Subject: small camera quadcopter for next season

Hello,

We sell gadgets under our own brand and have them made under contract. We want a small quadcopter with prop guards and a tilting camera, for beginners of 14 and up. They will fly it indoors, and outdoors on dry, calm days. We plan on 200,000 a year.

It should go in a coat pocket: at most 180 x 145 x 50 mm with its guards on, and 120 g ready to fly. Full throttle must lift 2 N, so that a beginner can catch a dive, and it should hover for about 8 minutes. With the sticks released it must hold its place, indoors too. The pilot must be able to tell nose from tail at dusk.

Beginners hit things. The blades must not touch a wall that the craft bumps into, and fingers should be kept off them. A fall of 1.5 m onto a hard floor should break nothing. Our last model came back with worn-out motors, so we ask for 50 hours of flying.

The camera sends 720p live to a phone. The pilot aims it from the handset, from 15 degrees above the horizon to 65 below.

The battery is 3.7 V nominal, to suit our shipping papers, and must pass IEC 62133-2. The user swaps it without tools and can't put it in the wrong way. It charges overnight from a USB-C lead, in the craft or out of it.

We need a factory price of 20 dollars with one battery. Our maker moulds plastics and assembles small electronics. He will build at most two moulds with side actions, and his people assemble by hand with electric screwdrivers.

Please send us a proposal.

Kind regards,
Product management

---

**What hover, a dive and a fall ask for**

I start with a weight budget of 93 g. The pieces add up to an estimated 106 g, so I size everything with 106 g. Hover then takes 0.106 x 9.81 / 4 = 0.26 N a rotor. The 2 N at full throttle is 0.5 N a rotor, 1.9 times the weight.

The fall is the hard case: 0.106 x 9.81 x 1.5 = 1.6 J, which may land on the feet, a guard or the nose.

**Four ducts with a body between them**

Propellers of 53 mm run at the mouths of ducts with a bore of 58 mm. The rotors stand 93 mm apart across the craft and 64 mm along it, which leaves 35 mm between the left and right bores for a body 30 mm wide. A square layout of 64 mm each way leaves only 6 mm there. The body's 35 mm of battery and boards would then have to sit above or below the 9.5 mm ducts, and with 6 mm of ground clearance that makes over 50 mm.

Ducts that fill the 145 mm limit would take propellers of about 60 mm and save about an eighth of the ideal hover power. I keep 53 mm for now: by estimate they just reach the lift without meshes, and the craft stays 14 mm shorter than it may be.

From the floor up, the body holds the battery (7 to 21.3 mm), the main board at 25 mm, the video board at 33 mm and the roof at about 41 mm. One board of the same area, 26 mm wide, would be 94 mm long. Only 79.5 mm lies between the camera's bulkhead and the tail.

**Keeping blades off walls and fingers off blades**

The guard's rim stands 33.5 mm from each rotor's axis and the blade tip 26.5 mm, so a wall stays 7 mm away. Over each duct, arched ribs 1.2 mm wide rise 8 mm above the deck and clear the hub by 2.8 mm.

A mesh with 8 mm openings and the same ribs would stop a finger, but it covers 1 - (8/9.2)² = 24% of the inlet. With only 1.9 times the weight in lift, I first chose the open ribs, but a finger can still get through them. The guards must therefore get a mesh, and the ducts another below, with openings that a finger probe proves safe. Both cost lift, weight and hover time, which have to be worked out again and may call for the 60 mm propellers with stronger motors.

Each guard covers two ducts. Turned half round, the same piece fits the other side, so the price pays for one guard mould.

**Motors meant to outlast the toy**

Small brushed motors cost less, but their brushes wear, and that is the fault the customer wants gone. I take bought 1103 brushless outrunners and put the propeller straight on the bell. At 10,000 rpm/V they give 0.95 mN m an ampere, after 0.25 A of losses. Hover needs about 1.5 mN m at 18,000 rpm, against 2.6 mN m rated. Full throttle takes 3.5 A, which is (3.5 - 0.25) x 0.95 = 3.1 mN m, against a 3.5 mN m peak that is good for seconds. The drivers read the rotor's place from back-EMF, which saves four sensors.

**Spokes that carry motors, wires and landings**

Three spokes hold each motor seat. The two outer ones are 2.4 mm wide and 2.6 mm deep. Thrust bends them by only 0.17 N x 19.8 mm / 2 / 2.7 mm³ = 0.6 MPa, so landing governs. A foot stands under each seat, and four skids under the belly touch once the feet have given 0.4 mm in a level landing. With both ends held rigid, bending by that sag puts 3 x 2200 x 0.4 x 2.6 / 19.8² = 18 MPa in an outer spoke. The inner spoke is a channel open below, with its lower edges 1.77 mm from the neutral line, and gets up to 6 x 2200 x 0.4 x 1.77 / 19.8² = 24 MPa. A sag of 1 mm would make that 44 and 60 MPa, and ABS yields at about 44. Skids and belly must then stop all but the motors, propellers and lights: 81 g, or 0.081 x 9.81 x 1.5 = 1.2 J. Even at a mean of 1000 N they give 1.2 mm more, and the spokes sag with them, past yield. The ring's own give lowers this, but the spokes' slope adds compression and a landing on one foot adds sag.

Feet under the duct rings would take the body's weight off the spokes, but not that of the motors. Motor, propeller and lights weigh 6.3 g a corner and bring 0.0063 x 9.81 x 1.5 = 0.093 J. Three spokes of about 40 N/mm together would sag √(2 x 93 / 40) = 2.2 mm to stop them, far past yield, if the ring stopped dead. A fall on a guard asks the same of them. Spokes, rings and feet must therefore be worked out together, and drop tests must show that they hold.

The inner spoke is a channel 3 mm wide. Three 0.9 mm motor wires lie side by side in it, with two light wires below. A tab under a window keeps them in.

**Aiming the camera through one link**

The craft turns itself sideways, so the camera needs only a tilt axis. That saves the cost of a second drive. A servo on the pivot line doesn't fit: 16 mm of servo and 20 mm of camera exceed the 30 mm body. The servo stands behind the camera instead. Two cranks of 5.5 mm and a 0.8 mm wire link form a parallelogram with a ratio of 1:1.

A foam washer on one pivot drags with about 3 mN m. The camera weighs about 5 g; even with all of it at the snout's tip, 14 mm out, it adds 0.7 mN m. The servo is rated at 8 mN m. Play in holes and pivots adds up to 0.2 mm: 2 degrees at mid travel and 3 at the lower end, where the lever shrinks to 3.5 mm. The washer keeps the camera still within that play.

**A battery that goes in one way**

A 950 mAh cell holds 3.5 Wh. Using 80% of it at 22 W gives 0.13 h. At 20C it delivers 19 A, against about 15 A at full throttle.

The cell sits in a welded cartridge of flame-retardant ABS, with a fuse, a protection board, a thermistor, a 0.3 A charger and a USB-C socket in the tail. The cartridge slides in from behind onto two brass blades and latches. Rails at the bay's mouth run in its lower corners and stop one that is upside down. One that is back to front is stopped by the grips at its tail: they are almost 29 mm wide, and the frame's rails stand 24.5 mm apart.

**Mouldings that open straight**

At 200,000 a year every plastic piece is injection moulded. Shell, frame, belly cover, guards and camera housings are ABS, for its toughness and price. Propellers are nylon, which bends in a knock. Light rings are translucent PC.

The body and ducts split at 26 mm height, so that the shell and the frame each release from a plain core. Windows above the guard's hooks let the mould reach them from above. Only the camera's rear half needs a side pin, for its crank hole.

**Bought parts and wiring**

Motors, servo, 720p module, optical-flow camera, cell, switch, sockets and blade clips are bought. The flow camera looks down through the belly and works with a barometer and a motion sensor to hold place. LEDs under the motor rings shine blue in front and red behind.

Motor plugs carry 4 A and pass down through slots in ring, light board and seat. The camera's flat cable runs in one lane over the servo, with its slack as an open loop in the barrel. No wire goes to the upper shell.

**Assembly and service**

- Lights, rings and motors go on the frame, corner by corner, with three screws each from below.
- The main board follows, then servo, camera, link and video board, all plugged in the open.
- The button stands on its switch, and the shell drops over it and takes four screws.
- The belly cover goes on with four long screws, then propellers and guards.
- The battery slides in last. Guards unclip, and two screws free a propeller.

**Check against the brief**

The model below has neither the meshes nor the reworked spokes, rings and feet yet, and can't be released without them.

- Size: met as drawn, 160 x 131 x 42 mm of the 180 x 145 x 50 mm allowed. Propellers of 60 mm would make it about 174 x 145 mm, which leaves nothing for tolerances in length, so their ducts must be drawn to fit.
- Mass: to be weighed with the meshes; an estimated 106 g without them, which is over my 93 g budget. Meshes, larger propellers, a larger cell, stronger motors and the reworked spokes, rings and feet may add 14 g at most between them.
- Lift of 2 N: to be tested. The rear motors carry 9% more than the average, so they need 3.1 x 1.09 = 3.4 mN m of their 3.5 mN m peak, which leaves almost nothing for the meshes. Propellers of 60 mm in the same shape would need 3.4 x 60 / 53 = 3.8 mN m for this lift, hence the stronger motors.
- Hover of 8 minutes: missed on paper once the meshes are on, as 0.8 x 3.5 / 22 = 0.127 h is only 7.6 minutes without them. Larger propellers or a larger cell must make up for both meshes, which is to be worked out and then tested.
- Holding place: to be tested, indoors and outdoors on a calm day.
- Nose and tail at dusk: to be tested; blue and red lights tell them apart, but the blue ones dim as the cell nears 3 V, so they need a stepped-up supply.
- Blades off walls: met, 7 mm.
- Fingers off blades: missed from above, and from below, where the ducts are open.
- Fall of 1.5 m: missed on paper; the spokes are the weak spot. In a level landing they are bent to 24 MPa when the skids touch, but the give of skids and belly after that, or a landing on a guard or a single foot, can take them far past their yield of about 44. To be tested once changed.
- Motor life of 50 hours: to be tested.
- Camera: the module gives 720p, but the live picture over the video board's Wi-Fi is to be tested, and so is aiming from the handset; tilt met, 20 degrees up to 75 down where 15 and 65 are asked, with 2 to 3 degrees of play, plus that of the servo's gears.
- Battery: 3.7 V, tool-free, keyed and charged in or out, met. Overnight charge met: 0.95 / 0.3 = 3.2 h plus the taper. IEC 62133-2 to be tested.
- Side actions: met, one mould of the two allowed.
- Assembly by hand: screws and plugs suit it, but the battery's lid is welded, and the maker must be asked whether he can do that.
- Price: not costed, so the 20 dollars with one battery isn't shown; parts, moulds and labour must be added up before release. The single tilt axis, the shared guard mould and the sensorless drives serve it.

One more trade-off: the centre of mass lies an estimated 2.9 mm behind the rotors' middle, so the rear motors carry 2.9 / 32 = 9% more than the average.

design.py (build123d, millimetres) builds the pieces and their assembly, and ends with product, the parts list, where each made piece names the folder of its shop programs. Its other words: bodies: what moves as one, the first standing still; joins: how the copies of a body hold; joints: a tree, each at 0 in the pose drawn; after: joints that move first; holds_by: the pair that keeps a setting, or hand, or load; flexible: thin and springy; stops: copies that meet at the end of a range; loops: pins that close a linkage; followers: pushed along until they touch; cables: drawn only; order: each copy with the way it comes from, and how far; show: about six seconds of the product at work; comes_out: pulls right out; bends: pressed aside as the other moves; limbs: a latch, tab or flap that bends as part of its piece; yearly: how many are made in a year; spec: the ratings, loads, sizes and flows of such a product; drives: what moves each axis; balances: it walks, flies, swims or balances. Part 1 of 2:

FILE: design.py
"""Ducted toy quadcopter with a tilting camera. The nose points to -y; left and right are the craft's own, so left is +x."""

import math
from functools import cache

from build123d import *


# Mouldings
WALL, ROOF_WALL = 1, 1.1
DRAFT, LEAD_IN = 1, 0.5
BOSS_D, PILOT_D, CLEAR_D, SMALL_PILOT_D = 3.6, 1.35, 2, 1.1  # for tapping screws of 1.7 and 1.4

# Rotor layout and ducts
ROTOR_X, ROTOR_Y = 46.5, 32
BORE_R, BAND_R, BELL_R, LIP_R = 29, 30.1, 31.7, 32.4
DECK_Z, SEAM_Z, TRAY_Z = 31, 26, 21.5
LIP_T = 1.2
FLOOR_Z = TRAY_Z + WALL
WEB_ANGLE = 123  # where the front and rear webs leave the rings
WAIST_X = 66.5  # centre of the hollow between two rings
CHAMBER = (104, 85)  # hollow inside the deck
SPOKE_ANGLE = 138  # the inner spoke of the front left duct
# name, side in x, side in y, hand of the propeller, angle of its first blade
CORNERS = [("front left", 1, -1, "CW", 14), ("front right", -1, -1, "CCW", 53), ("rear right", -1, 1, "CW", 46), ("rear left", 1, 1, "CCW", 104)]

# Fuselage
HULL_X = 15
NOSE_Y, CHEEK_Y, TIP_X = -54.6, -50, 11.4
TAIL_Y, TAIL_LEAN = 51.5, 20
NOTCH_X, BROW_Y, BROW_Z = 10.8, -30.5, 35
SHOULDER_R, EDGE_R = 1.8, 0.4
# y, half width at the shoulder, height of the crown, fall of the crown, reach of the skirt that flows into the deck
FUSELAGE = [
    (-55, 14.3, 28.4, 0.3, 0), (-50, 13.6, 33.5, 0.7, 0), (-45, 13, 36.5, 0.9, 0), (-40, 12.7, 38.2, 1, 0),
    (-35, 12.5, 39.2, 1.1, 0.1), (-30, 12.4, 39.8, 1.1, 0.3), (-25, 12.4, 40.3, 1.1, 1.2), (-20, 12.4, 40.7, 1.1, 3.1),
    (-15, 12.4, 41, 1.1, 6), (-10, 12.4, 41.2, 1.1, 10.6), (-5, 12.4, 41.3, 1.1, 17.5), (0, 12.4, 41.3, 1.1, 23),
    (5, 12.3, 41.2, 1.1, 17.5), (10, 12.2, 41.1, 1.1, 10.6), (15, 12.1, 40.9, 1.1, 6), (20, 11.9, 40.6, 1.1, 3.1),
    (25, 11.7, 40.2, 1.1, 1.4), (30, 11.5, 39.7, 1.1, 0.6), (35, 11.2, 39.1, 1.2, 0.4), (40, 10.9, 38.5, 1.5, 0.3),
    (45, 10.5, 37.6, 1.9, 0.2), (50, 10.1, 36.3, 2.3, 0), (55, 9.7, 34.6, 2.6, 0),
]
PANEL_W, PANEL_L, PANEL_Y, PANEL_RISE, PANEL_RIM = 20.8, 22, -17.7, 0.7, 1.3
BUTTON_Y, BUTTON_D, BUTTON_TOP = 2, 8.8, 41.3
FLANGE_Z, BUTTON_TRAVEL, BUTTON_LIFT = 38.6, 0.25, 0.4  # the button rides on its switch, clear of the collar
COLLAR_Z = FLANGE_Z + BUTTON_LIFT
BELLY_Z, BELLY_LEAN, BELLY_R = 6, 2.5, 3
CHIN_Y, CHIN_R = -26.8, 30  # the arc under the nose
BULKHEAD_Y = -28  # back of the camera's recess
# x, y, width and length of the windows that lighten the frame's floor
FLOOR_WINDOWS = [(0, 0.5, 11, 10), (0, 15.8, 22, 17), (8.2, 30.5, 5.6, 9), (-8.2, 30.5, 5.6, 9), (0, 41.5, 14, 12)]
SKID_X, SKID_Y, SKID_W, SKID_L, SKID_GAP = 10.4, (-18, 33), 1.5, 9, 0.4  # in a level landing the spokes sag by the gap before the skids touch, and then by what skids and belly give

# Screws of the shell
SHORT_SCREWS = [(s * x, 0) for s in (1, -1) for x in (27, 55.3)]
LONG_SCREWS = [(sx * 17.2, sy * 45) for sx in (1, -1) for sy in (1, -1)]
HEAD_SEAT_Z, EAR_T, EAR_R = 23.6, 2, 2.6
PIN_R, PIN_D, PIN_L, LUG_D = 30.8, 1.2, 2, 3.2

# Spokes, motor seats and lights
SEAT_R, SEAT_LOW, SEAT_Z, SEAT_RIM = 9.2, 10.5, 16.4, 17.6
SPOKE_W, SPOKE_H, SPOKE_IN, SPOKE_OUT = 2.4, 2.6, 16.6, 22.6  # top of a spoke at the seat and at the band
GUSSET_W, GUSSET_L, GUSSET_H = 1.8, 1.5, 0.8  # where the outer spokes meet the band
CHANNEL_W, CHANNEL_H = 3, 1.9  # wire way under the inner spoke
WINDOW_R = (18, 26)
WIRE_SLOT_R = (30.4, 39)
LEAD_SLOT_R, PLUG_SLOT_W = (4.4, 6.9), 2.2  # with the shaft's hole, the slots in ring, board and seat pass the motor's plug
SEAT_PIN_R, SEAT_PIN_HOLE = 4, 1.3  # two pins centre and clock the light board and the ring
LEG_R, LEG_D, LEG_DRAFT = 6.6, 4, 2.5
LIGHT_BOARD_D, LIGHT_BOARD_T, LIGHT_PADS = 15.8, 0.8, [(5.6, 2.55), (5.6, -2.55)]
RING_R, RING_H, RING_WALL = 9, 3.4, 1.2

# Motor 1103: base with 3 x M1.4 on a 6.6 circle; T-mount for the propeller, 2 x M2 at 5 round a shaft of 1.5
MOTOR_Z = SEAT_Z + LIGHT_BOARD_T + RING_WALL
BASE_D, BASE_H, BASE_PCD, STACK_H = 9.6, 2, 6.6, 3
TAIL_R, TAIL_W, TAIL_H = 6, 2.85, 1.2  # the lug that carries the leads keys the base in the ring's slot
BELL_D, BELL_LOW, BELL_TOP, SHAFT_D = 14, 2.7, 10.6, 1.5
M_SCREW, M_CLEAR, M_LENGTH = 1.4, 1.6, 5
HUB_SCREW, HUB_CLEAR, HUB_HEAD = 2, 2.15, 3

# Propeller
PROP_Z = MOTOR_Z + BELL_TOP
PROP_R, HUB_D, HUB_H, HUB_PITCH, HUB_GRIP = 26.5, 11.5, 5.6, 5, 3.2
HUB_CORE_X = 3
# radius, leading edge (across, up), trailing edge (across, up), thickness
BLADE = [(4, 2.6, 4.5, -2.8, 1.3, 1.1), (8, 3.6, 4.7, -3.8, 1, 1), (12, 4.5, 4.7, -5, 0.5, 0.9), (16, 4.8, 4.5, -5.4, 0.6, 0.85),
         (20, 4.5, 4.1, -5, 0.8, 0.8), (24, 3.7, 3.5, -4.2, 1.1, 0.8), (28, 1.3, 2.6, -3.4, 1.5, 0.8)]
BLADE_EDGE, BLADE_NOSE = 0.75, 0.3  # height of the blunt edges, and how far their middle stands out

# Guard
RIM_R, RIM_IN, RIM_T, RIM_SPLIT, RIM_DROP, RIM_PLAY = 33.5, 31.8, 1, 0.25, 2.4, 0.1
RIB_W, RIB_T, BAR_W = 1.2, 1.6, 3.8
DOME = [(0, 8), (15, 7.7), (23, 6.9), (28, 5.3), (31.3, 2.7), (32.9, 0.5)]  # radius, height above the deck
NODE_A, NODE_B, WAIST_FOOT = (-3.9, 2.8), (3.9, -0.3), (-2.8, ROTOR_Y)  # from the front left rotor
FOOT_ANGLES = (-121.5, -58, 27)
HOOP_AT, HOOP_R = (-1, 1), 15
HOOK_ANGLES, HOOK_L = (-112, -31, 42), 5
HOOK_BARB, HOOK_PLAY = 0.75, 0.2
PEG_X, PEG_D, PEG_L = 58.3, 1.6, 2.2  # a peg under the bar keeps the guard from sliding off its hooks

# Camera
PIVOT_Y, PIVOT_D = -39.5, 3
TILT_UP, TILT_DOWN = 20, 75
BARREL_R, BARREL_X, BARREL_EDGE, BARREL_BACK = 10.3, 10, 2, 5.2
SNOUT_R, SNOUT_L, SNOUT_BLEND, FACE_R = 9.2, 14, 2, 8.2
BEZEL_D, BEZEL_T, TUBE_D, LENS_D = 14, 1.3, 11.2, 8.7
CAMERA_WALL = 1.1
SEAT_X, PIVOT_X, PIVOT_PLAY, CAP_PLAY = 11.6, 13.3, 0.1, 0.3  # the frame's half seats guide the pivots and the shell's cap them
WASHER_D, WASHER_T, WASHER_GAP = 9, 2, 1.5  # squeezed foam on the right pivot: its 3 mN m of drag holds the aim within the link's play
CAMERA_SCREW_X, HOLDER_W, HOLDER_Y, SENSOR_Y = 7.4, 9.4, -6.5, -2
FLEX_X, FLEX_W, FLEX_T, FLEX_PLAY, FLEX_TOP = -1.5, 6, 0.12, 0.35, 4.3  # the flat cable's straight lane from sensor to socket

# Tilt drive: a parallelogram of servo horn, wire link and camera
SERVO_X, SERVO_Y = 6.3, -23.3
SERVO_L, SERVO_W, SERVO_H, SERVO_TAB = 16, 6.8, 14, (-4.5, -3.5)
CRANK_R, CRANK_ANGLE, CRANK_HOLE = 5.5, 45, 0.85
LINK_D, LINK_X, LINK_BEND = 0.8, 11, 1.2
CAMERA_LEG, HORN_LEG = 3.2, 2.5  # the short leg stays clear of the servo's gears
KEEPER_Y, KEEPER_Z, KEEPER_T = -19, 28.2, 2  # rear end, lower edge and thickness of the rib along the link's whole sweep

# Boards and what plugs into them
BOARD_HOLE, POST_HOLE = 1.7, 3.9
MAIN_W, MAIN_L, MAIN_T, MAIN_Y, MAIN_Z = 26, 58, 1, 12.5, 25
MAIN_HOLES = [(sx * 10.2, y) for sx in (1, -1) for y in (-13.4, 38.4)]
VIDEO_W, VIDEO_L, VIDEO_T, VIDEO_Y, VIDEO_Z = 23, 41, 0.8, BUTTON_Y, 33
VIDEO_HOLES, VIDEO_RESTS = [(sx * 8.4, BUTTON_Y) for sx in (1, -1)], (-10, 5.3)
STEM_D, STEM_TIP, STEM_RIB, STEM_HOLE, SWITCH_H = 3.4, 2.2, 1.2, 3.7, 2.5
FLOW_Y, FLOW_W, FLOW_LENS = -22.4, 6, 4.2
AERIAL_Y, WIFI_Y = 39.5, 13.3
FOAM_AT, FOAM_W, FOAM_H, FOAM_CORNER = (0, 30), 5, 2, 0.8
# Families of plugs: pitch, height, reach behind and ahead of the socket's middle, wall beside the ways
EZMATE, DF65 = (1.2, 1.4, 2, 2.5, 0.9), (1.7, 1.8, 3, 3.7, 1.65)  # Molex Pico-EZmate and Hirose DF65
# Sockets: family, ways, x, y, the way in which the wires leave (0 is -y), on top or underneath
MOTOR_SOCKETS = [(DF65, 3, sx * 9.1, BUTTON_Y + sy * 7.8, sx * 90, 1) for _, sx, sy, *_ in CORNERS]
LIGHT_SOCKETS = [(EZMATE, 2, sx * 10, 20.1 + sy * 2.7, sx * 90, 1) for _, sx, sy, *_ in CORNERS]
SERVO_SOCKET, FLOW_SOCKET = (EZMATE, 3, 0, -13, 0, 1), (EZMATE, 4, 0, -9.5, 0, -1)
LINK_SOCKET, VIDEO_SOCKET = (EZMATE, 5, -8.3, 32.2, 0, 1), (EZMATE, 5, -6.5, 13.6, 180, -1)
FLEX_SOCKET_Y, FLEX_MOUTH, FLEX_SLOT_Z = -11.1, 3.8, 1.1

# Battery cartridge and its contacts
PACK_Y, PACK_Z, PACK_W, PACK_L, PACK_H, PACK_WALL, PACK_PLAY = -17, BELLY_Z + WALL, 24, 68.7, 14.3, 1, 0.25
KEY_X, KEY_H, KEY_L, KEY_SLOPE = 10.4, 1.5, 12, 2.3  # rails at the bay's mouth run in the pack's lower corners, and stop one that is upside down
CELL_W, CELL_L, CELL_H, CELL_Y = 20, 52, 10, 9.6
CELL_PAD, PAD_T, CELL_CUSHION, CUSHION_T = (16, 35), 1.5, (11, 9), 1
TONGUE_W, TONGUE_T, TONGUE_Y, BARB_Y, BARB_H = 16, 1.2, (48, 63.5), (58.5, 63), 0.9
LATCH_TURN, LATCH_PLAY, LATCH_WINDOW = 5, 0.4, 9  # degrees to its stop; play behind the barb; room for a fingertip
PROTECT_W, PROTECT_H, PROTECT_T, PROTECT_Y, TAB_X, TAB_Z = 21.4, 12, 0.8, 6.2, 7.6, 4.4
PROTECT_Z = PACK_WALL + PROTECT_H / 2
CONTACT_X, CONTACT_Y, CONTACT_W, CONTACT_L, CONTACT_T, CONTACT_CORNER = 6.8, -13.3, 4.2, 12, 0.76, 0.4
CONTACT_PIN, CONTACT_SLOT = 2.4, (1, 3.6)
BLADE_SLOT_Z = MAIN_Z - CONTACT_L - PACK_Z - 0.5
CLIP_W, CLIP_H, CLIP_L, CLIP_T, CLIP_Z, CLIP_GRIP = 3, 4.4, 4.7, 0.2, 8.6, 0.15  # each finger stands CLIP_GRIP into the blade and presses with 1.4 N
USB_W, USB_H, USB_L = 8.94, 3.26, 5  # USB Type-C receptacle
CHARGER_Y, CHARGE_LED_Z, CHARGE_PAD_X, CHARGE_PAD_Z = 63.8, 10.3, 9.5, 11.7  # the charger's board stands behind the cell
NTC_PAD_X, NTC_PAD_Z = -8.6, 10  # on both boards, for the wire from the thermistor at the cell's tabs


# ---------------------------------------------------------------- shared shapes

def polar(r, angle, about=(0, 0)):
    return (about[0] + r * math.cos(math.radians(angle)), about[1] + r * math.sin(math.radians(angle)))


def tan(angle):
    return math.tan(math.radians(angle))


def turned(*profile):
    """A solid of revolution about z from (r, z) corners."""
    with BuildPart() as part:
        with BuildSketch(Plane.XZ):
            with BuildLine():
                Polyline(*profile, close=True)
            make_face()
        revolve(axis=Axis.Z)
    return part.part


def post(d, root, tip, draft=DRAFT):
    """A drafted round boss or core pin, d across at its root."""
    r = d / 2
    return turned((0, root), (r, root), (r - abs(tip - root) * tan(draft), tip), (0, tip))


def pad(x0, x1, y0, y1, root, tip, draft=DRAFT, corner=0):
    """A drafted rib, pad or pocket along z, x0 to x1 and y0 to y1 at its root."""
    with BuildPart() as part:
        with BuildSketch(Plane(((x0 + x1) / 2, (y0 + y1) / 2, root), x_dir=(1, 0, 0), z_dir=(0, 0, tip - root))):
            if corner:
                RectangleRounded(abs(x1 - x0), abs(y1 - y0), corner)
            else:
                Rectangle(abs(x1 - x0), abs(y1 - y0))
        extrude(amount=abs(tip - root), taper=draft)
    return part.part


def peg(d, root, tip):
    """A locating pin with a lead-in at its tip."""
    r, shoulder = d / 2, tip - math.copysign(LEAD_IN, tip - root)
    return turned((0, root), (r, root), (r, shoulder), (r - LEAD_IN / 2, tip), (0, tip))


def slab(x0, x1, *outline):
    """A side outline of (y, z) corners, drawn out from x0 to x1."""
    with BuildPart() as part:
        with BuildSketch(Plane.YZ.offset(x0)):
            with BuildLine():
                Polyline(*outline, close=True)
            make_face()
        extrude(amount=x1 - x0, dir=(1, 0, 0))
    return part.part


def rail(y0, y1, *outline):
    """A cross section of (x, z) corners, drawn out from y0 to y1."""
    return slab(-y1, -y0, *outline).rotate(Axis.Z, -90)


def rod(d, x0, x1, y, z):
    """A cylinder along x."""
    return Solid.make_cylinder(d / 2, abs(x1 - x0), Plane((min(x0, x1), y, z), z_dir=(1, 0, 0)))


def spoke_angle(sx, sy):
    return -sy * (SPOKE_ANGLE if sx > 0 else 180 - SPOKE_ANGLE)


def corner_place(sx, sy, z=0):
    """A rotor's axis, with +x along its inner spoke."""
    return Location((sx * ROTOR_X, sy * ROTOR_Y, z), spoke_angle(sx, sy))


ON_BASE = (Align.CENTER, Align.CENTER, Align.MIN)
SIDES = [(sx, sy) for _, sx, sy, *_ in CORNERS]
ROTORS = [(sx * ROTOR_X, sy * ROTOR_Y) for sx, sy in SIDES]
PINS = [(sx * x, -sy * y) for sx, sy in SIDES for x, y in [polar(PIN_R, SPOKE_ANGLE - 120, (ROTOR_X, -ROTOR_Y))]]
BASE_HOLES = [polar(BASE_PCD / 2, a) for a in (60, 180, 300)]
SEAT_PINS = [polar(SEAT_PIN_R, a) for a in (120, 240)]
HUB_CORES = [(s * HUB_CORE_X, 0) for s in (1, -1)]
HUB_HOLES = [(0, s * HUB_PITCH / 2) for s in (1, -1)]
PEGS = [(s * PEG_X, 0) for s in (1, -1)]
FLEX_LANE = [FLEX_X + s * (FLEX_W / 2 + FLEX_PLAY) for s in (-1, 1)]
CONTACT_PINS = [(s * CONTACT_X, CONTACT_Y) for s in (1, -1)]


# ---------------------------------------------------------------- the skin

def deck_outline(r):
    """Plan of the four rings of radius r with their webs."""
    centre = (ROTOR_X, -ROTOR_Y)
    waist = math.degrees(math.atan2(ROTOR_Y, WAIST_X - ROTOR_X))
    leave, hollow = polar(r, -WEB_ANGLE, centre), polar(r, waist, centre)
    root = (NOTCH_X / 2, leave[1] + (leave[0] - NOTCH_X / 2) * tan(WEB_ANGLE - 90))
    flip = lambda p: (p[0], -p[1])
    with BuildSketch() as plan:
        with BuildLine():
            Polyline((0, root[1]), root, leave)
            ThreePointArc(leave, polar(r, -30, centre), hollow)
            ThreePointArc(hollow, (WAIST_X - math.dist(hollow, (WAIST_X, 0)), 0), flip(hollow))
            ThreePointArc(flip(hollow), flip(polar(r, -30, centre)), flip(leave))
            Polyline(flip(leave), flip(root), (0, -root[1]))
            mirror(about=Plane.YZ)
        make_face()
    return plan.sketch.face()


def deck(r, root, tip, taper=0):
    """The deck's plan drawn from one height to another, narrowing toward the second."""
    with BuildPart() as part:
        with BuildSketch(Plane((0, 0, root), x_dir=(1, 0, 0), z_dir=(0, 0, tip - root))):
            add(deck_outline(r))
        extrude(amount=abs(tip - root), taper=taper)
    return part.part


def fuselage_section(y, shoulder, top, fall, reach, inset, slope):
    """Crown, rounded shoulders, leaning sides and the skirts that sink into the deck."""
    corner, seam = Vector(shoulder, y, top - fall), Vector(HULL_X, y, SEAM_Z)
    down = (seam - corner).normalized()
    sink = inset * math.hypot(1, slope)
    side = lambda z: seam + down * ((z - SEAM_Z) / down.Z) + Vector(inset / down.Z, 0, 0)
    corner, top = side(corner.Z - sink), top - sink
    crown = Vector(corner.X - SHOULDER_R, y, top - fall * (1 - SHOULDER_R / corner.X) ** 2)
    knuckle = side(crown.Z - 2 * fall * crown.X / corner.X ** 2 * SHOULDER_R)
    flank = knuckle + down * SHOULDER_R
    toe_z = min(DECK_Z - 0.5 - inset, flank.Z - 2.5)
    knee, toe = side(toe_z + 1.2 + 0.11 * reach), side(toe_z) + Vector(reach, 0, 0)
    foot = side(TRAY_Z - 3)
    runs = [(crown, knuckle, flank), (flank, knee, knee + (toe - knee) * 0.2, toe), (toe, foot)]
    other = lambda p: Vector(-p.X, y, p.Z)
    curve = lambda points: Edge.make_bezier(*points) if len(points) > 2 else Edge.make_line(*points)
    return Wire([curve((other(crown), Vector(0, y, 2 * top - crown.Z), crown)), *map(curve, runs), curve((foot, other(foot))),
                 *(curve([other(p) for p in run[::-1]]) for run in runs[::-1])])


@cache
def fuselage_loft(inset=0):
    last = len(FUSELAGE) - 1
    near = [(FUSELAGE[max(k - 1, 0)], FUSELAGE[min(k + 1, last)]) for k in range(last + 1)]
    return Solid.make_loft([fuselage_section(*row, inset, (b[2] - a[2]) / (b[0] - a[0])) for row, (a, b) in zip(FUSELAGE, near)])


def nose_and_tail(inset, way, tail_lean):
    """What the cheeks' facets and the tail's face leave, above (1) or below (-1) the seam."""
    lean = (CHEEK_Y - NOSE_Y) / (HULL_X - TIP_X)

    def outline(rise):
        nose = NOSE_Y + 0.05 + inset + rise * tan(BELLY_LEAN)
        tip = TIP_X - inset / 2
        tail = TAIL_Y - inset - rise * tan(tail_lean)
        half = [(tip, nose), (ROTOR_X, nose + (ROTOR_X - tip) * lean), (ROTOR_X, tail)]
        return Wire.make_polygon([(x, y, SEAM_Z + way * rise) for x, y in half + [(-x, y) for x, y in half[::-1]]])

    return Solid.make_loft([outline(-1 if inset else 0), outline(SEAM_Z)], ruled=True)


@cache
def fuselage(inset=0):
    """The body above the seam; with an inset, the room inside it."""
    return (fuselage_loft(inset) & nose_and_tail(inset, 1, TAIL_LEAN)).solid()


@cache
def hull(inset=0):
    """The body below the seam, before its nose and tail are trimmed; with an inset, the room inside it."""
    top, low, tail, r = SEAM_Z + 2, BELLY_Z + inset, TAIL_Y + 30, CHIN_R - inset
    nose = (CHIN_Y - math.sqrt(r ** 2 - (BELLY_Z + CHIN_R - top) ** 2), top)
    half = lambda z: HULL_X - inset - (SEAM_Z - z) * tan(BELLY_LEAN)
    with BuildPart() as part:
        with BuildSketch(Plane.YZ):
            with BuildLine():
                RadiusArc(nose, (CHIN_Y, low), -r)
                Polyline((CHIN_Y, low), (tail, low), (tail, top), nose)
            make_face()
        extrude(amount=2 * HULL_X, both=True)
        with BuildSketch(Plane.XZ):
            Polygon((-half(0), 0), (half(0), 0), (half(2 * top), 2 * top), (-half(2 * top), 2 * top), align=None)
        extrude(amount=2 * tail, both=True, mode=Mode.INTERSECT)
        fillet([e for e in part.edges() if abs(e.center().X) > NOTCH_X and e.center().Z < SEAM_Z and e.center().Y < tail - 1], BELLY_R - inset)
    return part.part


def between(low, high):
    """All that lies between two heights."""
    return pad(-2 * ROTOR_X, 2 * ROTOR_X, -2 * ROTOR_X, 2 * ROTOR_X, low, high, 0)


def notch(back, root, tip, corner=2):
    """The camera's recess, NOTCH_X to each side at the height tip."""
    more = abs(tip - root) * tan(DRAFT / 2)
    return pad(-NOTCH_X - more, NOTCH_X + more, NOSE_Y - 25, back + more, root, tip, DRAFT / 2, corner)


def bell_mouth():
    """The air's way through one duct lip."""
    with BuildPart() as part:
        with BuildSketch(Plane.XZ):
            with BuildLine():
                throat, lip = (BORE_R, SEAM_Z), (BELL_R + 0.1, DECK_Z + 0.03)
                Bezier(throat, (BORE_R + 0.05, DECK_Z - 2.2), (BORE_R + 0.7, DECK_Z - 0.4), lip)
                Polyline(lip, (lip[0], DECK_Z + 0.3), (0, DECK_Z + 0.3), (0, TRAY_Z - 4), (BORE_R, TRAY_Z - 4), throat)
            make_face()
        revolve(axis=Axis.Z)
    return part.part


def chamber(root, tip):
    return pad(-CHAMBER[0] / 2, CHAMBER[0] / 2, -CHAMBER[1] / 2, CHAMBER[1] / 2, root, tip)


def pivot_seats(play):
    return rod(PIVOT_D + play, -PIVOT_X - play / 2, PIVOT_X + play / 2, PIVOT_Y, SEAM_Z)


def cheek_rib(x0, x1, y0, y1, root, tip):
    """A drafted block in a cheek. Its inner face meets the seam's height at x0, and has a lead-in at its free edge."""
    side, way, less = math.copysign(1, x0), math.copysign(1, tip - root), abs(tip - root) * tan(DRAFT / 2)
    face = lambda z: (x0 + side * way * (z - SEAM_Z) * tan(DRAFT / 2), z)
    with BuildPart() as rib:
        add(rail(y0, y1, face(root), face(tip - way * LEAD_IN), (x0 + side * LEAD_IN, tip), (x1 - side * less, tip), (x1, root)))
        add(slab(min(x0, x1) - 1, max(x0, x1) + 1, (y0, root), (y0 + less, tip), (y1 - less, tip), (y1, root)), mode=Mode.INTERSECT)
    return rib.part


def pivot_blocks(root):
    """Blocks that carry the pivot seats, from the height root to the seam. The right one squeezes the friction washer."""
    return [cheek_rib(x, math.copysign(PIVOT_X + 1.4, x), PIVOT_Y - 3.5, PIVOT_Y + 3, root, SEAM_Z) for x in (SEAT_X, -BARREL_X - WASHER_GAP)]


# ---------------------------------------------------------------- shell, frame, belly and guards

def roof_panel():
    """The raised panel behind the brow, with its sunk field."""
    outline = lambda less: pad(less - PANEL_W / 2, PANEL_W / 2 - less, PANEL_Y - PANEL_L / 2 + less, PANEL_Y + PANEL_L / 2 - less, BUTTON_TOP - 3.5, BUTTON_TOP + 2, 0, 2.8 - less)
    with BuildPart() as panel:
        add(fuselage_loft().moved(Location((0, 0, PANEL_RISE))) & outline(0))
        fillet([e for e in panel.edges() if e.bounding_box().min.Z > BUTTON_TOP - 3], EDGE_R)
        add(outline(PANEL_RIM) - fuselage_loft().moved(Location((0, 0, PANEL_RISE - 0.25))), mode=Mode.SUBTRACT)
    return panel.part


def recess():
    return notch(BROW_Y, BUTTON_TOP + 2, SEAM_Z - 1)


def cowl():
    """The body above the seam, with the camera's recess and the blend that runs round cheeks and brow."""
    with BuildPart() as body:
        add(fuselage())
        add(recess(), mode=Mode.SUBTRACT)
        fillet([e for e in body.edges().filter_by(GeomType.BSPLINE) if abs(e.center().X) < NOTCH_X + 0.3 and e.center().Y < BROW_Y + 0.3], EDGE_R)
    return body.part


def shell_room():
    """The hollow of the upper shell; what is left out of it stands as walls, ribs and bosses."""
    roof, under = BUTTON_TOP + 1, SEAM_Z - 2
    flare = lambda z: BAND_R + (z - SEAM_Z) * 0.3
    with BuildPart() as room:
        add(fuselage(ROOF_WALL))
        add(chamber(SEAM_Z - 1, DECK_Z - LIP_T))
        with Locations(*ROTORS):  # duct walls
            add(turned((0, under), (flare(under), under), (flare(DECK_Z + 1), DECK_Z + 1), (0, DECK_Z + 1)), mode=Mode.SUBTRACT)
        add(pad(-NOTCH_X - WALL, NOTCH_X + WALL, BROW_Y - 2.5, BROW_Y + WALL + 0.6, roof, BROW_Z), mode=Mode.SUBTRACT)  # brow
        add(pivot_blocks(roof), mode=Mode.SUBTRACT)
        add(cheek_rib(SEAT_X, SEAT_X + KEEPER_T, PIVOT_Y, KEEPER_Y, roof, KEEPER_Z), mode=Mode.SUBTRACT)  # keeps the link in its holes
        for x in (-8, SERVO_X - 1.8):  # ribs over the servo, clear of the flat cable
            add(pad(x - 0.7, x + 0.7, SERVO_Y - 3, SERVO_Y + 3, roof, SEAM_Z - SERVO_W / 2 + SERVO_H + 0.3), mode=Mode.SUBTRACT)
        with Locations((0, BUTTON_Y)):  # collar that guides the button
            add(post(BUTTON_D + 2.8, roof, COLLAR_Z), mode=Mode.SUBTRACT)
        with Locations((0, VIDEO_Y)), GridLocations(VIDEO_W - 4.2, VIDEO_L - 3.5, 2, 2):  # posts that hold the video board's corners down
            add(post(1.8, roof, VIDEO_Z + VIDEO_T), mode=Mode.SUBTRACT)
        with Locations(*SHORT_SCREWS[::2]):
            add(post(BOSS_D + 0.2, DECK_Z + 4, under), mode=Mode.SUBTRACT)
    return room.part


@cache
def make_upper_shell():
    under_lip = DECK_Z - LIP_T
    with BuildPart() as shell:
        add(deck(LIP_R, under_lip, DECK_Z))
        fillet(shell.edges().group_by(Axis.Z)[-1], 0.5)
        add(deck(BELL_R, under_lip, SEAM_Z, math.degrees(math.atan2(BELL_R - BAND_R, under_lip - SEAM_Z))))
        add(deck(LIP_R, SEAM_Z, under_lip) & pad(-HULL_X - 0.4, HULL_X + 0.4, NOSE_Y, -NOSE_Y, SEAM_Z, DECK_Z, 0))  # roots of the webs
        with Locations(*PINS):
            add(post(LUG_D, under_lip + 0.1, SEAM_Z, 2 * DRAFT))
        add(recess(), mode=Mode.SUBTRACT)
        add(cowl())
        add(roof_panel())
        with Locations(*ROTORS):
            add(bell_mouth(), mode=Mode.SUBTRACT)
        add(shell_room(), mode=Mode.SUBTRACT)
        with Locations((0, BUTTON_Y)):
            add(post(BUTTON_D + 0.35, BUTTON_TOP + 1, COLLAR_Z - 1, DRAFT / 2), mode=Mode.SUBTRACT)
            add(post(BUTTON_D + 0.3 + 2 * LEAD_IN, COLLAR_Z, COLLAR_Z + 1, 45), mode=Mode.SUBTRACT)
        add(pivot_seats(CAP_PLAY), mode=Mode.SUBTRACT)
        with Locations(*SHORT_SCREWS, *LONG_SCREWS):
            add(post(PILOT_D, SEAM_Z, DECK_Z - 0.9, 0), mode=Mode.SUBTRACT)
        with Locations(*PEGS):
            add(post(PEG_D + 0.15, DECK_Z, DECK_Z - PEG_L - 0.2, 0), mode=Mode.SUBTRACT)
        with Locations(*PINS):  # sockets for the frame's pins
            add(post(PIN_D + 0.2, SEAM_Z, SEAM_Z + PIN_L + 0.3, 0), mode=Mode.SUBTRACT)
    return shell.part


def spoke_top(r):
    return SPOKE_IN + (SPOKE_OUT - SPOKE_IN) * (min(r, BORE_R) - SEAT_R) / (BORE_R - SEAT_R)


def spoke_bar(r0, r1, y0, y1, top, bottom):
    """A stretch of a spoke along +x, between two depths under the spoke's top line."""
    stations = [r0, BORE_R, r1] if r0 < BORE_R < r1 else [r0, r1]
    outline = [(r, spoke_top(r) - top) for r in stations] + [(r, spoke_top(r) - bottom) for r in stations[::-1]]
    return rail(y0, y1, *outline)


WIRE_TAB = (WINDOW_R[0] + 2.5, WINDOW_R[1] - 2.5, -CHANNEL_W / 2 - WALL, CHANNEL_W / 2 - 1.2)


def stack_holes(slot_w, slot_end):
    """What seat, light board and ring leave open under the motor: its screws, its shaft, and the way for its plug and leads."""
    with BuildSketch() as holes:
        Circle(1.6)
        Rectangle(LEAD_SLOT_R[1], PLUG_SLOT_W, align=(Align.MIN, Align.CENTER))
        with Locations((LEAD_SLOT_R[0], 0)):
            RectangleRounded(slot_end - LEAD_SLOT_R[0], slot_w, 0.3, align=(Align.MIN, Align.CENTER))
        with Locations(*BASE_HOLES):
            Circle(M_CLEAR / 2)
    return holes.sketch


def motor_seat():
    """A cup for one motor with its three spokes; the inner one, along +x, is a channel for the wires."""
    half, deep, split = CHANNEL_W / 2, WALL + CHANNEL_H, SEAT_Z - 0.4
    with BuildPart() as seat:
        add(turned((0, SEAT_LOW), (SEAT_R - 0.3, SEAT_LOW), (SEAT_R, split), (SEAT_R - 0.05, SEAT_RIM), (0, SEAT_RIM)))
        fillet(seat.edges().filter_by(GeomType.CIRCLE).sort_by(Axis.Z)[0], 0.5)
        with PolarLocations(0, 2, 120, 240):
            add(spoke_bar(SEAT_R - 1, BAND_R - 0.2, -SPOKE_W / 2, SPOKE_W / 2, 0, SPOKE_H))
            toe, heel = BORE_R - GUSSET_L, BORE_R + 0.3
            add(rail(-GUSSET_W / 2, GUSSET_W / 2, (toe, spoke_top(toe) - 0.1), (heel, SPOKE_OUT - 1), (heel, SPOKE_OUT + GUSSET_H + 0.3)))
        add(spoke_bar(SEAT_R - 1.2, BAND_R + 1, -half - WALL, half + WALL, 0, deep))
        add(post(LIGHT_BOARD_D + 0.35, SEAT_RIM, SEAT_Z), mode=Mode.SUBTRACT)
        add(post(2 * (SEAT_R - 0.3 - WALL), SEAT_LOW, SEAT_Z - 1.2), mode=Mode.SUBTRACT)
        add(spoke_bar(SEAT_R, BAND_R + 2, -half, half, WALL, deep + 1), mode=Mode.SUBTRACT)
        add(pad(LEAD_SLOT_R[0], SEAT_R, -half, half, SEAT_LOW - 1, SEAT_Z - 1.2, 0), mode=Mode.SUBTRACT)
        add(spoke_bar(*WINDOW_R, -half, half, -1, deep), mode=Mode.SUBTRACT)
        add(spoke_bar(*WIRE_TAB, deep, deep + 1))  # tab under the window that keeps the wires in
        with BuildSketch(Plane.XY.offset(SEAT_Z)):
            add(stack_holes(2 * LIGHT_PADS[0][1] + 1.3, LEAD_SLOT_R[1]))
        extrude(amount=-1.2, mode=Mode.SUBTRACT)
        with Locations(*SEAT_PINS):
            add(peg(PIN_D, SEAT_Z, MOTOR_Z - 0.1))
    return seat.part


def frame_room():
    """The hollow of the frame's tray; what is left out of it stands as walls, ribs and bosses."""
    over, under = SEAM_Z + 0.5, FLOOR_Z - 0.5
    with BuildPart() as room:
        add(hull(WALL) & nose_and_tail(WALL, -1, BELLY_LEAN))
        add(chamber(over, under))
        add(between(FLOOR_Z, over), mode=Mode.INTERSECT)
        with Locations(*ROTORS):
            add(post(2 * BAND_R + 0.14, under, over + 1), mode=Mode.SUBTRACT)
        add(pivot_blocks(under), mode=Mode.SUBTRACT)
        for x0, x1 in ((-NOTCH_X - WALL, FLEX_LANE[0]), (FLEX_LANE[1], NOTCH_X - 3)):  # bulkhead, open for the flat cable's loop
            add(pad(x0, x1, BULKHEAD_Y - 2, SERVO_Y - SERVO_W / 2 - 0.05, under, SEAM_Z), mode=Mode.SUBTRACT)
        add(pad(-NOTCH_X, SERVO_X, SERVO_Y + SERVO_W / 2 + 0.2, SERVO_Y + SERVO_W / 2 + 1.3, under, SEAM_Z), mode=Mode.SUBTRACT)  # behind the servo
        with Locations(*MAIN_HOLES):
            add(post(BOSS_D + 0.1, under, MAIN_Z), mode=Mode.SUBTRACT)
        with Locations((0, BUTTON_Y)), GridLocations(MAIN_W - 1.6, 0, 2, 1):  # rests under the board's edges
            add(post(1.6, under, MAIN_Z), mode=Mode.SUBTRACT)
        with Locations(*SHORT_SCREWS[::2]):
            add(post(BOSS_D + 2, under, over + 1), mode=Mode.SUBTRACT)
    return room.part


@cache
def make_frame():
    guide = PACK_W / 2 + PACK_PLAY
    with BuildPart() as frame:
        add(deck(BAND_R, SEAM_Z, TRAY_Z, DRAFT))
        add(hull() & nose_and_tail(0, -1, BELLY_LEAN) & between(TRAY_Z, SEAM_Z))
        with Locations(*PINS):
            add(post(LUG_D - 0.3, SEAM_Z, TRAY_Z, 3 * DRAFT))
            add(post(PIN_D, SEAM_Z, SEAM_Z + PIN_L, 2 * DRAFT))
        with Locations(*ROTORS):
            add(turned((0, TRAY_Z), (BORE_R - 0.07, TRAY_Z), (BORE_R - 0.07, FLOOR_Z - 0.6), (BORE_R, SEAM_Z), (0, SEAM_Z)), mode=Mode.SUBTRACT)
        with Locations(*[corner_place(*side) for side in SIDES]):
            add(motor_seat())
            add(pad(*WIRE_SLOT_R, -CHANNEL_W / 2, CHANNEL_W / 2, TRAY_Z - 0.1, FLOOR_Z, 0), mode=Mode.SUBTRACT)
        with Locations(*[(x + math.copysign(LEG_R, x), y) for x, y in ROTORS]):  # feet
            add(post(LEG_D, SEAT_Z - 0.8, 0.4, LEG_DRAFT))
            add(turned((0, 0), (1, 0), (LEG_D / 2 - (SEAT_Z - 1.2) * tan(LEG_DRAFT), 0.4), (0, 0.4)))
        add(frame_room(), mode=Mode.SUBTRACT)
        add(notch(BULKHEAD_Y, TRAY_Z - 1, SEAM_Z + 1, 1), mode=Mode.SUBTRACT)
        add(pivot_seats(PIVOT_PLAY), mode=Mode.SUBTRACT)
        with Locations(*VIDEO_HOLES):  # posts that pass through the main board and carry the video board
            add(post(BOSS_D + 0.05, FLOOR_Z, VIDEO_Z))
            add(post(SMALL_PILOT_D, VIDEO_Z, VIDEO_Z - 4.5, 0), mode=Mode.SUBTRACT)
        for x in VIDEO_RESTS:  # ribs under its front edge
            add(pad(x - 0.7, x + 0.7, SERVO_Y + SERVO_W / 2 + 0.7, MAIN_Y - MAIN_L / 2 - 0.3, FLOOR_Z, VIDEO_Z, DRAFT / 2))
        with BuildSketch(Plane.XY.offset(FLOOR_Z)):  # pocket for the barometer's foam
            with Locations(FOAM_AT):
                RectangleRounded(FOAM_W + 0.2 + 2 * WALL, FOAM_W + 0.2 + 2 * WALL, FOAM_CORNER + WALL)
                RectangleRounded(FOAM_W + 0.2, FOAM_W + 0.2, FOAM_CORNER, mode=Mode.SUBTRACT)
        extrude(amount=1)
        for s in (1, -1):  # rails that guide the battery and locate the belly cover
            add(pad(s * guide, s * (guide + 1.25), PACK_Y + 4, TAIL_Y - 1.5, TRAY_Z, TRAY_Z - 2, 2 * DRAFT))
        with BuildSketch(Plane.XY.offset(TRAY_Z)):
            with Locations(*CONTACT_PINS):  # slots that guide the battery's blades
                Rectangle(CONTACT_T + 0.44, CONTACT_W + 0.5)
            with Locations((0, FLOW_SOCKET[3] - 3)):  # reach to the flow camera's socket, and the way for its lead
                RectangleRounded(8.4, 11.8, 1)
            with Locations((-BARREL_X, PIVOT_Y)):  # room for the friction washer
                Rectangle(2 * WASHER_GAP - 0.4, WASHER_D)
            with Locations((SERVO_X + sum(SERVO_TAB) / 2, SERVO_Y)):  # takes the servo's tab
                Rectangle(1.2, SERVO_W - 0.4)
            for x, y, width, length in FLOOR_WINDOWS:
                with Locations((x, y)):
                    RectangleRounded(width, length, 1.5)
            with GridLocations(2 * HULL_X + 9, 2.8, 2, 3):  # vents beside the motor drivers; the air comes in round the camera
                SlotOverall(7, 1.5)
        extrude(amount=WALL, mode=Mode.SUBTRACT)
        with Locations(*SHORT_SCREWS, *LONG_SCREWS):
            add(post(CLEAR_D, TRAY_Z, SEAM_Z, 0), mode=Mode.SUBTRACT)
        with Locations(*SHORT_SCREWS):
            add(post(BOSS_D, TRAY_Z, HEAD_SEAT_Z), mode=Mode.SUBTRACT)
        with Locations(*MAIN_HOLES):
            add(post(SMALL_PILOT_D, TRAY_Z, MAIN_Z, 0), mode=Mode.SUBTRACT)
    return frame.part


@cache
def make_belly_cover():
    floor = BELLY_Z + WALL
    with BuildPart() as cover:
        add(hull() & nose_and_tail(0, -1, BELLY_LEAN) & between(0, TRAY_Z))
        for x, y in LONG_SCREWS:  # ears
            with BuildSketch(Plane.XY.offset(TRAY_Z)):
                with Locations((x - math.copysign(1.5, x), y)):
                    SlotCenterToCenter(3, 2 * EAR_R)
            extrude(amount=-EAR_T)
        add(hull(WALL) - pad(-2 * HULL_X, 2 * HULL_X, BULKHEAD_Y - 0.01, BULKHEAD_Y + WALL + 0.2, BELLY_Z, TRAY_Z + 1, DRAFT / 2), mode=Mode.SUBTRACT)
        add(notch(BULKHEAD_Y - 0.1, BELLY_Z - 1, TRAY_Z + 1, 1), mode=Mode.SUBTRACT)
        # The fence stops the battery, and keeps the loop of the flow camera's lead out of its way
        add(pad(-HULL_X, HULL_X, PACK_Y - 1.1, PACK_Y, floor - 0.4, floor + 6, DRAFT / 2) & hull(WALL / 2))
        for s in (1, -1):
            add(pad(s * (KEY_X + PACK_PLAY), s * HULL_X, TAIL_Y - 1.2 - KEY_L, TAIL_Y - 1.2, floor - 0.4, floor + KEY_H - PACK_PLAY, DRAFT / 2) & hull(WALL / 2))
            for y in SKID_Y:
                add(pad(s * (SKID_X - SKID_W / 2), s * (SKID_X + SKID_W / 2), y - SKID_L / 2, y + SKID_L / 2, BELLY_Z + 0.3, SKID_GAP, corner=0.6))
        with BuildSketch(Plane.XY.offset(floor)):  # pocket for the flow camera
            with Locations((0, FLOW_Y)):
                Rectangle(FLOW_W + 2.2, FLOW_W + 2.2)
                Rectangle(FLOW_W + 0.2, FLOW_W + 0.2, mode=Mode.SUBTRACT)
            with Locations((0, BULKHEAD_Y + 1), (0, PACK_Y - 1.1)):
                Rectangle(FLOW_W + 2.2, 1.4)
        extrude(amount=2)
        with BuildSketch(Plane.XY.offset(BELLY_Z)):
            with Locations((0, FLOW_Y)):
                Circle(FLOW_LENS / 2 + 0.2)
            with Locations((0, PACK_Y + 27.5)), GridLocations(6.2, 16.5, 3, 3):  # vents
                RectangleRounded(5, 15, 1.5)
            with Locations((0, PACK_Y + BARB_Y[1] + LATCH_PLAY - LATCH_WINDOW / 2)):  # window for the battery's latch
                RectangleRounded(TONGUE_W + 1.8, LATCH_WINDOW, 0.6)
        extrude(amount=WALL, mode=Mode.SUBTRACT)
        with Locations(*LONG_SCREWS):
            add(post(CLEAR_D, TRAY_Z - EAR_T, TRAY_Z, 0), mode=Mode.SUBTRACT)
    return cover.part


def dome(less, floor):
    """All that lies under the cage's top, lowered by less, down to floor; heights count from the deck."""
    with BuildPart() as part:
        with BuildSketch(Plane.XZ):
            with BuildLine():
                ahead = [(1, 0), *((b[0] - a[0], b[1] - a[1]) for a, b in zip(DOME, DOME[2:])), (1, 0)]
                points = [(r + less * dz / math.hypot(dr, dz), z - less * dr / math.hypot(dr, dz)) for (r, z), (dr, dz) in zip(DOME[:-1], ahead)]
                foot = (DOME[-1][0] - less, DOME[-1][1])
                Spline(*points, foot, tangents=((1, 0), (0.5, -1)))
                Polyline(foot, (foot[0], floor), (0, floor), points[0])
            make_face()
        revolve(axis=Axis.Z)
    return part.part.rotate(Axis.Z, 180)


def cage():
    """The arched ribs over the front left rotor, about its axis."""
    front, *outer = [polar(RIM_R, a) for a in FOOT_ANGLES]
    ribs = [(NODE_A, (WAIST_FOOT[0], ROTOR_Y + 1)), (NODE_A, front), (NODE_A, NODE_B), *((NODE_B, foot) for foot in outer)]
    with BuildPart() as part:
        with BuildSketch():
            with Locations(HOOP_AT):
                Circle(HOOP_R + RIB_W / 2)
                Circle(HOOP_R - RIB_W / 2, mode=Mode.SUBTRACT)
            Polygon((-RIM_R, ROTOR_Y), (-RIM_R, front[1]), front, NODE_A, WAIST_FOOT, align=None, mode=Mode.SUBTRACT)
            for a, b in ribs:
                with Locations(a):
                    SlotCenterPoint(((b[0] - a[0]) / 2, (b[1] - a[1]) / 2), (b[0] - a[0], b[1] - a[1]), RIB_W)
        extrude(amount=2 * DOME[0][1])
        add(dome(0, RIM_SPLIT), mode=Mode.INTERSECT)
        add(dome(RIB_T, -1) & pad(-RIM_R, RIM_R, -RIM_R, ROTOR_Y - BAR_W / 2, -2, 10, 0), mode=Mode.SUBTRACT)  # solid where it stands on the bar
    return part.part


def hook_places():
    return [Location((0, s * ROTOR_Y), -s * a) for s in (1, -1) for a in HOOK_ANGLES]


@cache
def make_guard():
    """Two cages on a rim that clips over the outer sides of two duct lips. The origin lies on the deck between the two rotors."""
    skirt, end = LIP_R + RIM_PLAY, polar(2 * RIM_R, -WEB_ANGLE - 0.5, (0, -ROTOR_Y))
    rim = lambda r, root, tip: deck(r, root, tip, DRAFT).moved(Location((-ROTOR_X, 0)))
    keep = [(WAIST_FOOT[0] - RIB_W, -ROTOR_Y / 2), (0, -ROTOR_Y), end, (2 * RIM_R, end[1])]
    with BuildPart() as guard:
        add([rim(RIM_R, RIM_SPLIT, RIM_T), rim(RIM_R, RIM_SPLIT, -RIM_DROP)])
        fillet(guard.edges().group_by(Axis.Z)[-1], 0.5)
        add(rim(skirt, -RIM_DROP, 0), mode=Mode.SUBTRACT)
        with BuildSketch():
            with GridLocations(0, 2 * ROTOR_Y, 1, 2):
                Circle(RIM_IN)
            Rectangle(2 * RIM_R, BAR_W, mode=Mode.SUBTRACT)  # the bar between the two ducts
        extrude(amount=RIM_T, mode=Mode.SUBTRACT)
        with BuildSketch():
            Polygon(*keep, *[(x, -y) for x, y in keep[::-1]], align=None)
        extrude(amount=2 * RIM_DROP, both=True, mode=Mode.INTERSECT)
        with Locations(*hook_places()):
            barb, catch = skirt - HOOK_BARB, -LIP_T - HOOK_PLAY
            add(turned((RIM_IN - 1, 0), (skirt, 0), (skirt, 2), (RIM_IN - 1, 2)) & pad(0, RIM_R, -HOOK_L / 2 - 0.5, HOOK_L / 2 + 0.5, -1, 3, 0), mode=Mode.SUBTRACT)
            add(turned((skirt, -RIM_DROP), (skirt + 0.3, -RIM_DROP), (skirt + 0.3, catch), (barb, catch), (barb, catch - 0.25)) & pad(0, RIM_R, -HOOK_L / 2, HOOK_L / 2, -5, 0, 0))
        front = cage().moved(Location((0, -ROTOR_Y))) & pad(-RIM_R, 2 * RIM_R, -3 * RIM_R, 0, 0, 10, 0)
        add([front, front.mirror(Plane.XZ)])
        with Locations((PEG_X - ROTOR_X, 0)):
            add(peg(PEG_D, 0, -PEG_L))
    return guard.part


# ---------------------------------------------------------------- rotors and lights

def blade_crest(lead, trail):
    """The control point of a section's cambered middle line."""
    return lead + (trail - lead) * 0.4 + Vector(0, 0, 0.1 * (lead - trail).length)


def blade_section(r, lead_y, lead_z, trail_y, trail_z, thick, hand):
    """A cambered blade section at radius r, with blunt edges that are widest at the middle line."""
    lead, trail, land = Vector(r, hand * lead_y, lead_z), Vector(r, hand * trail_y, trail_z), Vector(0, 0, BLADE_EDGE / 2)
    crest = blade_crest(lead, trail)
    swell = Vector(0, 0, thick * (lead - trail).length / (lead_y - trail_y) - BLADE_EDGE / 2)
    nose = Vector(0, hand * BLADE_NOSE, 0)
    front, back = lead - nose, trail + nose
    return Wire([Edge.make_bezier(front + land, crest + swell, back + land), Edge.make_bezier(back + land, trail - nose, back - land),
                 Edge.make_bezier(back - land, crest - swell, front - land), Edge.make_bezier(front - land, lead + nose, front + land)])


@cache
def propeller(hand):
    """hand: 1 turns anticlockwise seen from above, -1 clockwise."""
    blade = Solid.make_loft([blade_section(*row, hand) for row in BLADE]) & Solid.make_cylinder(PROP_R, 2 * HUB_H)
    with BuildPart() as prop:
        add(turned((0, 0), (HUB_D / 2 - 0.03, 0), (HUB_D / 2, HUB_H / 2), (HUB_D / 2 - 0.03, HUB_H), (0, HUB_H)))
        fillet(prop.edges().filter_by(GeomType.CIRCLE).sort_by(Axis.Z)[-1], 0.4)
        with PolarLocations(0, 3):
            add(blade)
        add(post(SHAFT_D + 0.05, 0, HUB_H, 0), mode=Mode.SUBTRACT)  # the motor's shaft is the pilot
        add(turned((0, 0), (SHAFT_D / 2 + 0.3, 0), (0, SHAFT_D / 2 + 0.3)), mode=Mode.SUBTRACT)  # its lead-in
        with Locations(*HUB_HOLES):
            add(post(HUB_CLEAR, 0, HUB_H, 0), mode=Mode.SUBTRACT)
            add(post(HUB_HEAD + 0.35, HUB_H, HUB_GRIP), mode=Mode.SUBTRACT)
        add(pad(-0.9, 0.9, -HUB_PITCH / 2, HUB_PITCH / 2, HUB_H, HUB_GRIP), mode=Mode.SUBTRACT)  # the two wells run together over the shaft
        with Locations(*HUB_CORES):  # cored from below
            add(post(2.8, 0, HUB_H - 1.3), mode=Mode.SUBTRACT)
    return prop.part


def make_propeller_cw():
    return propeller(-1)


def make_propeller_ccw():
    return propeller(1)


def make_motor_stator():
    """Base, bearing tube and nine wound teeth"""
    with BuildPart() as stator:
        Cylinder(BASE_D / 2, BASE_H, align=ON_BASE)
        add(slab(0, TAIL_R, *[(s * y, z) for s, order in ((1, 1), (-1, -1)) for y, z in [(TAIL_W / 2 - 0.3, 0), (TAIL_W / 2, 0.3), (TAIL_W / 2, TAIL_H)][::order]]))
        Cylinder(2.1, BELL_TOP - 2.1, align=ON_BASE)
        with Locations((0, 0, 5.7)):
            with PolarLocations(3.6, 9):
                Box(3.6, 0.9, STACK_H)
                Box(2.2, 1.7, STACK_H + 1.6)
            with PolarLocations(5.2, 9):
                Box(0.5, 2.8, STACK_H)
        Cylinder(SHAFT_D / 2 + 0.02, BELL_TOP, align=ON_BASE, mode=Mode.SUBTRACT)
        with Locations(*BASE_HOLES):
            Cylinder(M_SCREW / 2, BASE_H, align=ON_BASE, mode=Mode.SUBTRACT)
    return stator.part


def make_motor_bell():
    """The steel ring with its twelve magnets."""
    with BuildPart() as bell:
        with BuildSketch(Plane.XY.offset(BELL_LOW)):
            Circle(BELL_D / 2)
            Circle(BELL_D / 2 - 0.5, mode=Mode.SUBTRACT)
            with PolarLocations(BELL_D / 2 - 0.85, 12):
                Rectangle(0.8, 2.4)
        extrude(amount=BELL_TOP - 2 - BELL_LOW)
    return bell.part


def make_motor_cap():
    """The bell's vented top with the shaft and its clip."""
    with BuildPart() as cap:
        with Locations((0, 0, BELL_TOP - 2)):
            Cylinder(BELL_D / 2, 2, align=ON_BASE)
            chamfer(cap.edges().sort_by(Axis.Z)[-1], 0.6)
            with PolarLocations(5.2, 6):
                Cylinder(0.9, 2, align=ON_BASE, mode=Mode.SUBTRACT)
            with Locations(*HUB_HOLES):
                Cylinder(HUB_SCREW / 2, 2, align=ON_BASE, mode=Mode.SUBTRACT)
        with Locations((0, 0, -0.5)):
            Cylinder(SHAFT_D / 2, BELL_TOP + 5, align=ON_BASE)
            Cylinder(1.3, 0.45, align=ON_BASE)
    return cap.part


def make_light_ring():
    """A translucent cap over the LEDs; the motor stands in its sunk middle and clamps it."""
    well, skirt, w = BASE_D / 2 + 0.1, SEAT_RIM - SEAT_Z - LIGHT_BOARD_T + 0.2, RING_WALL
    with BuildPart() as ring:
        add(turned((0, 0), (well + w, 0), (well + w + 0.05, RING_H - w), (RING_R - w - 0.05, RING_H - w), (RING_R - w, skirt), (RING_R, skirt),
                   (RING_R - 0.05, RING_H), (well + 0.35, RING_H), (well + 0.05, RING_H - 0.3), (well, w), (0, w)))
        fillet(ring.edges().filter_by(GeomType.CIRCLE).group_by(Axis.Z)[-1].sort_by(SortBy.RADIUS)[-1], 0.9)
        with BuildSketch():
            add(stack_holes(CHANNEL_W, LEAD_SLOT_R[1]))
            with Locations(*SEAT_PINS):
                Circle(SEAT_PIN_HOLE / 2)
        extrude(amount=RING_H, mode=Mode.SUBTRACT)
    return ring.part

def make_light_board():
    with BuildPart() as board:
        with BuildSketch():
            Circle(LIGHT_BOARD_D / 2)
            Circle(1.6, mode=Mode.SUBTRACT)
            with Locations((SEAT_R / 2, 0)):
                Rectangle(SEAT_R, PLUG_SLOT_W, mode=Mode.SUBTRACT)
            with Locations((LEAD_SLOT_R[0] - 0.6, 0)):
                RectangleRounded(SEAT_R, CHANNEL_W, 1, align=(Align.MIN, Align.CENTER), mode=Mode.SUBTRACT)
            with Locations(*BASE_HOLES):
                Circle(M_CLEAR / 2, mode=Mode.SUBTRACT)
            with Locations(*SEAT_PINS):
                Circle(SEAT_PIN_HOLE / 2, mode=Mode.SUBTRACT)
        extrude(amount=LIGHT_BOARD_T)
    return board.part


# ---------------------------------------------------------------- camera: the origin is the pivot, the lens looks along -y

def along_lens(shape):
    """Turns a shape drawn along +z so that it lies along the line of sight."""
    return shape.rotate(Axis.X, 90)


@cache
def camera_body(way, inset=0):
    """The barrel ahead of the seam (-1), with its round snout, or behind it (1), with its square shoulder. With an inset, the room inside."""
    r, side, snout, face = BARREL_R - inset, BARREL_X - inset, SNOUT_R - inset, SNOUT_L - inset - BEZEL_T * bool(inset)
    back, lean = BARREL_BACK - inset, 2 * r * tan(1.5 * DRAFT)
    with BuildPart() as body:
        with BuildSketch(Plane.YZ) as outline:
            Circle(r)
            if way > 0:
                Polygon((0, 0), (r, 0), (r, r * (1 - tan(DRAFT))), (0, r), align=None)
                fillet(outline.vertices().group_by(Axis.Y)[-2].sort_by(Axis.X)[-1], back)
        extrude(amount=side, both=True)
        with BuildSketch():
            Polygon((-side, 0), (side, 0), (side - lean, 2 * r * way), (lean - side, 2 * r * way), align=None)
        extrude(amount=2 * r, both=True, mode=Mode.INTERSECT)
        fillet([e for e in body.edges() if abs(e.center().X) > side - 1 and abs(e.center().Y) > 0.1], BARREL_EDGE - inset)
        if way < 0:
            nose = [(snout - 0.2, face)] if inset else [(snout - 0.15, face - 1.1), (FACE_R, face)]
            add(along_lens(turned((0, 1), (snout, 1), *nose, (0, face))))
            if not inset:
                fillet([e for e in body.edges().filter_by(GeomType.BSPLINE) if abs(math.hypot(e.center().X, e.center().Z) - snout) < 0.15], SNOUT_BLEND)
    return body.part


def camera_half(way):
    """One hollow half of the camera, with its share of the two pivots."""
    with BuildPart() as half:
        add(rod(PIVOT_D, -PIVOT_X, PIVOT_X, 0, 0))
        chamfer(half.edges().filter_by(GeomType.CIRCLE), 0.3)
        split(bisect_by=Plane.XZ, keep=Keep.TOP if way < 0 else Keep.BOTTOM)
        add(camera_body(way))
        add(camera_body(way, CAMERA_WALL), mode=Mode.SUBTRACT)
    return half.part


CAMERA_SCREWS = [(s * CAMERA_SCREW_X, 0) for s in (1, -1)]


def flex_notch(way):
    """The opening that the flat cable's loop sweeps through, in the front (-1) or back (1) half; it is open at the seam"""
    depth, top = (1.5, CAMERA_WALL - BARREL_R + 1) if way < 0 else (BARREL_R + 1, FLEX_TOP)
    return along_lens(pad(*FLEX_LANE, -BARREL_R - 1, top, 0, -way * depth, DRAFT / 2))


@cache
def make_camera_front():
    inside = SNOUT_L - BEZEL_T - WALL / 2
    with BuildPart() as fittings:  # drawn along +z
        add(post(TUBE_D + 0.6, inside, -HOLDER_Y))
        for s in (1, -1):
            add(pad(s * (CAMERA_SCREW_X - 1.8), s * BARREL_R, -1.8, 1.8, inside, 0, DRAFT / 2))  # screw bosses
            add(pad(-0.6, 0.6, s * (HOLDER_W / 2 + 0.08), s * BARREL_R, inside, -HOLDER_Y - 2.5, DRAFT / 2))  # ribs that clock the module
    with BuildPart() as hollows:
        add(post(LENS_D + 0.25, SNOUT_L, -HOLDER_Y, DRAFT / 2))
        add(turned((TUBE_D / 2, SNOUT_L - BEZEL_T), (BEZEL_D / 2 + 0.05, SNOUT_L - BEZEL_T), (BEZEL_D / 2 + 0.05, SNOUT_L), (TUBE_D / 2, SNOUT_L)))
        with Locations(*CAMERA_SCREWS):
            add(post(SMALL_PILOT_D, 0, 4.6, 0))
        with Locations((0, 0, SNOUT_L)), PolarLocations(SNOUT_R - 0.4, 4, 45):  # four nicks in the rim
            Box(2, 1, 1.6)
    with BuildPart() as front:
        add(camera_half(-1))
        add(along_lens(fittings.part) & camera_body(-1, WALL / 2))
        add([along_lens(hollows.part), flex_notch(-1)], mode=Mode.SUBTRACT)
    return front.part


@cache
def make_camera_back():
    with BuildPart() as fittings:  # drawn along +z
        with Locations(*CAMERA_SCREWS):
            add(post(5, -BARREL_R, 0, DRAFT / 2))
    with BuildPart() as hollows:
        with Locations(*CAMERA_SCREWS):
            add(post(3.05, -BARREL_R - 1, -1.2, DRAFT / 2))
            add(post(M_CLEAR, -2, 0, 0))
    with BuildPart() as back:
        add(camera_half(1))
        add(along_lens(fittings.part) & camera_body(1, WALL / 2))
        add(along_lens(pad(FLEX_LANE[1] + 0.3, FLEX_LANE[1] + 1.7, -2.5, 2.5, 0.5 - BARREL_R, -SENSOR_Y - 0.25, DRAFT / 2)))  # backs the module in a knock
        add([along_lens(hollows.part), flex_notch(1)], mode=Mode.SUBTRACT)
        add(rod(CRANK_HOLE, LINK_X - CAMERA_LEG, BARREL_X + 1, *polar(CRANK_R, CRANK_ANGLE + TILT_UP)), mode=Mode.SUBTRACT)
    return back.part


def make_friction_washer():
    with BuildPart() as washer:
        with BuildSketch():
            Circle(WASHER_D / 2)
            Circle(PIVOT_D / 2, mode=Mode.SUBTRACT)
        extrude(amount=WASHER_T)
    return washer.part


def make_lens_bezel():
    with BuildPart() as bezel:
        with BuildSketch():
            Circle(BEZEL_D / 2)
            Circle(TUBE_D / 2 + 0.05, mode=Mode.SUBTRACT)
        extrude(amount=BEZEL_T)
    return bezel.part


def make_camera_module():
    """Square holder and lens barrel, along +z from the pivot."""
    with BuildPart() as module:
        add(pad(-HOLDER_W / 2, HOLDER_W / 2, -HOLDER_W / 2, HOLDER_W / 2, -SENSOR_Y, -HOLDER_Y, 0))
        add(turned((0, -HOLDER_Y), (3.5, -HOLDER_Y), (3.5, SNOUT_L - 3), (LENS_D / 2, SNOUT_L - 3), (LENS_D / 2, SNOUT_L - 0.2), (LENS_D / 2 - 0.6, SNOUT_L - 0.2),
                   (2, SNOUT_L - 0.7), (2, SNOUT_L - 1.4), (0, SNOUT_L - 1.4)))
    return module.part
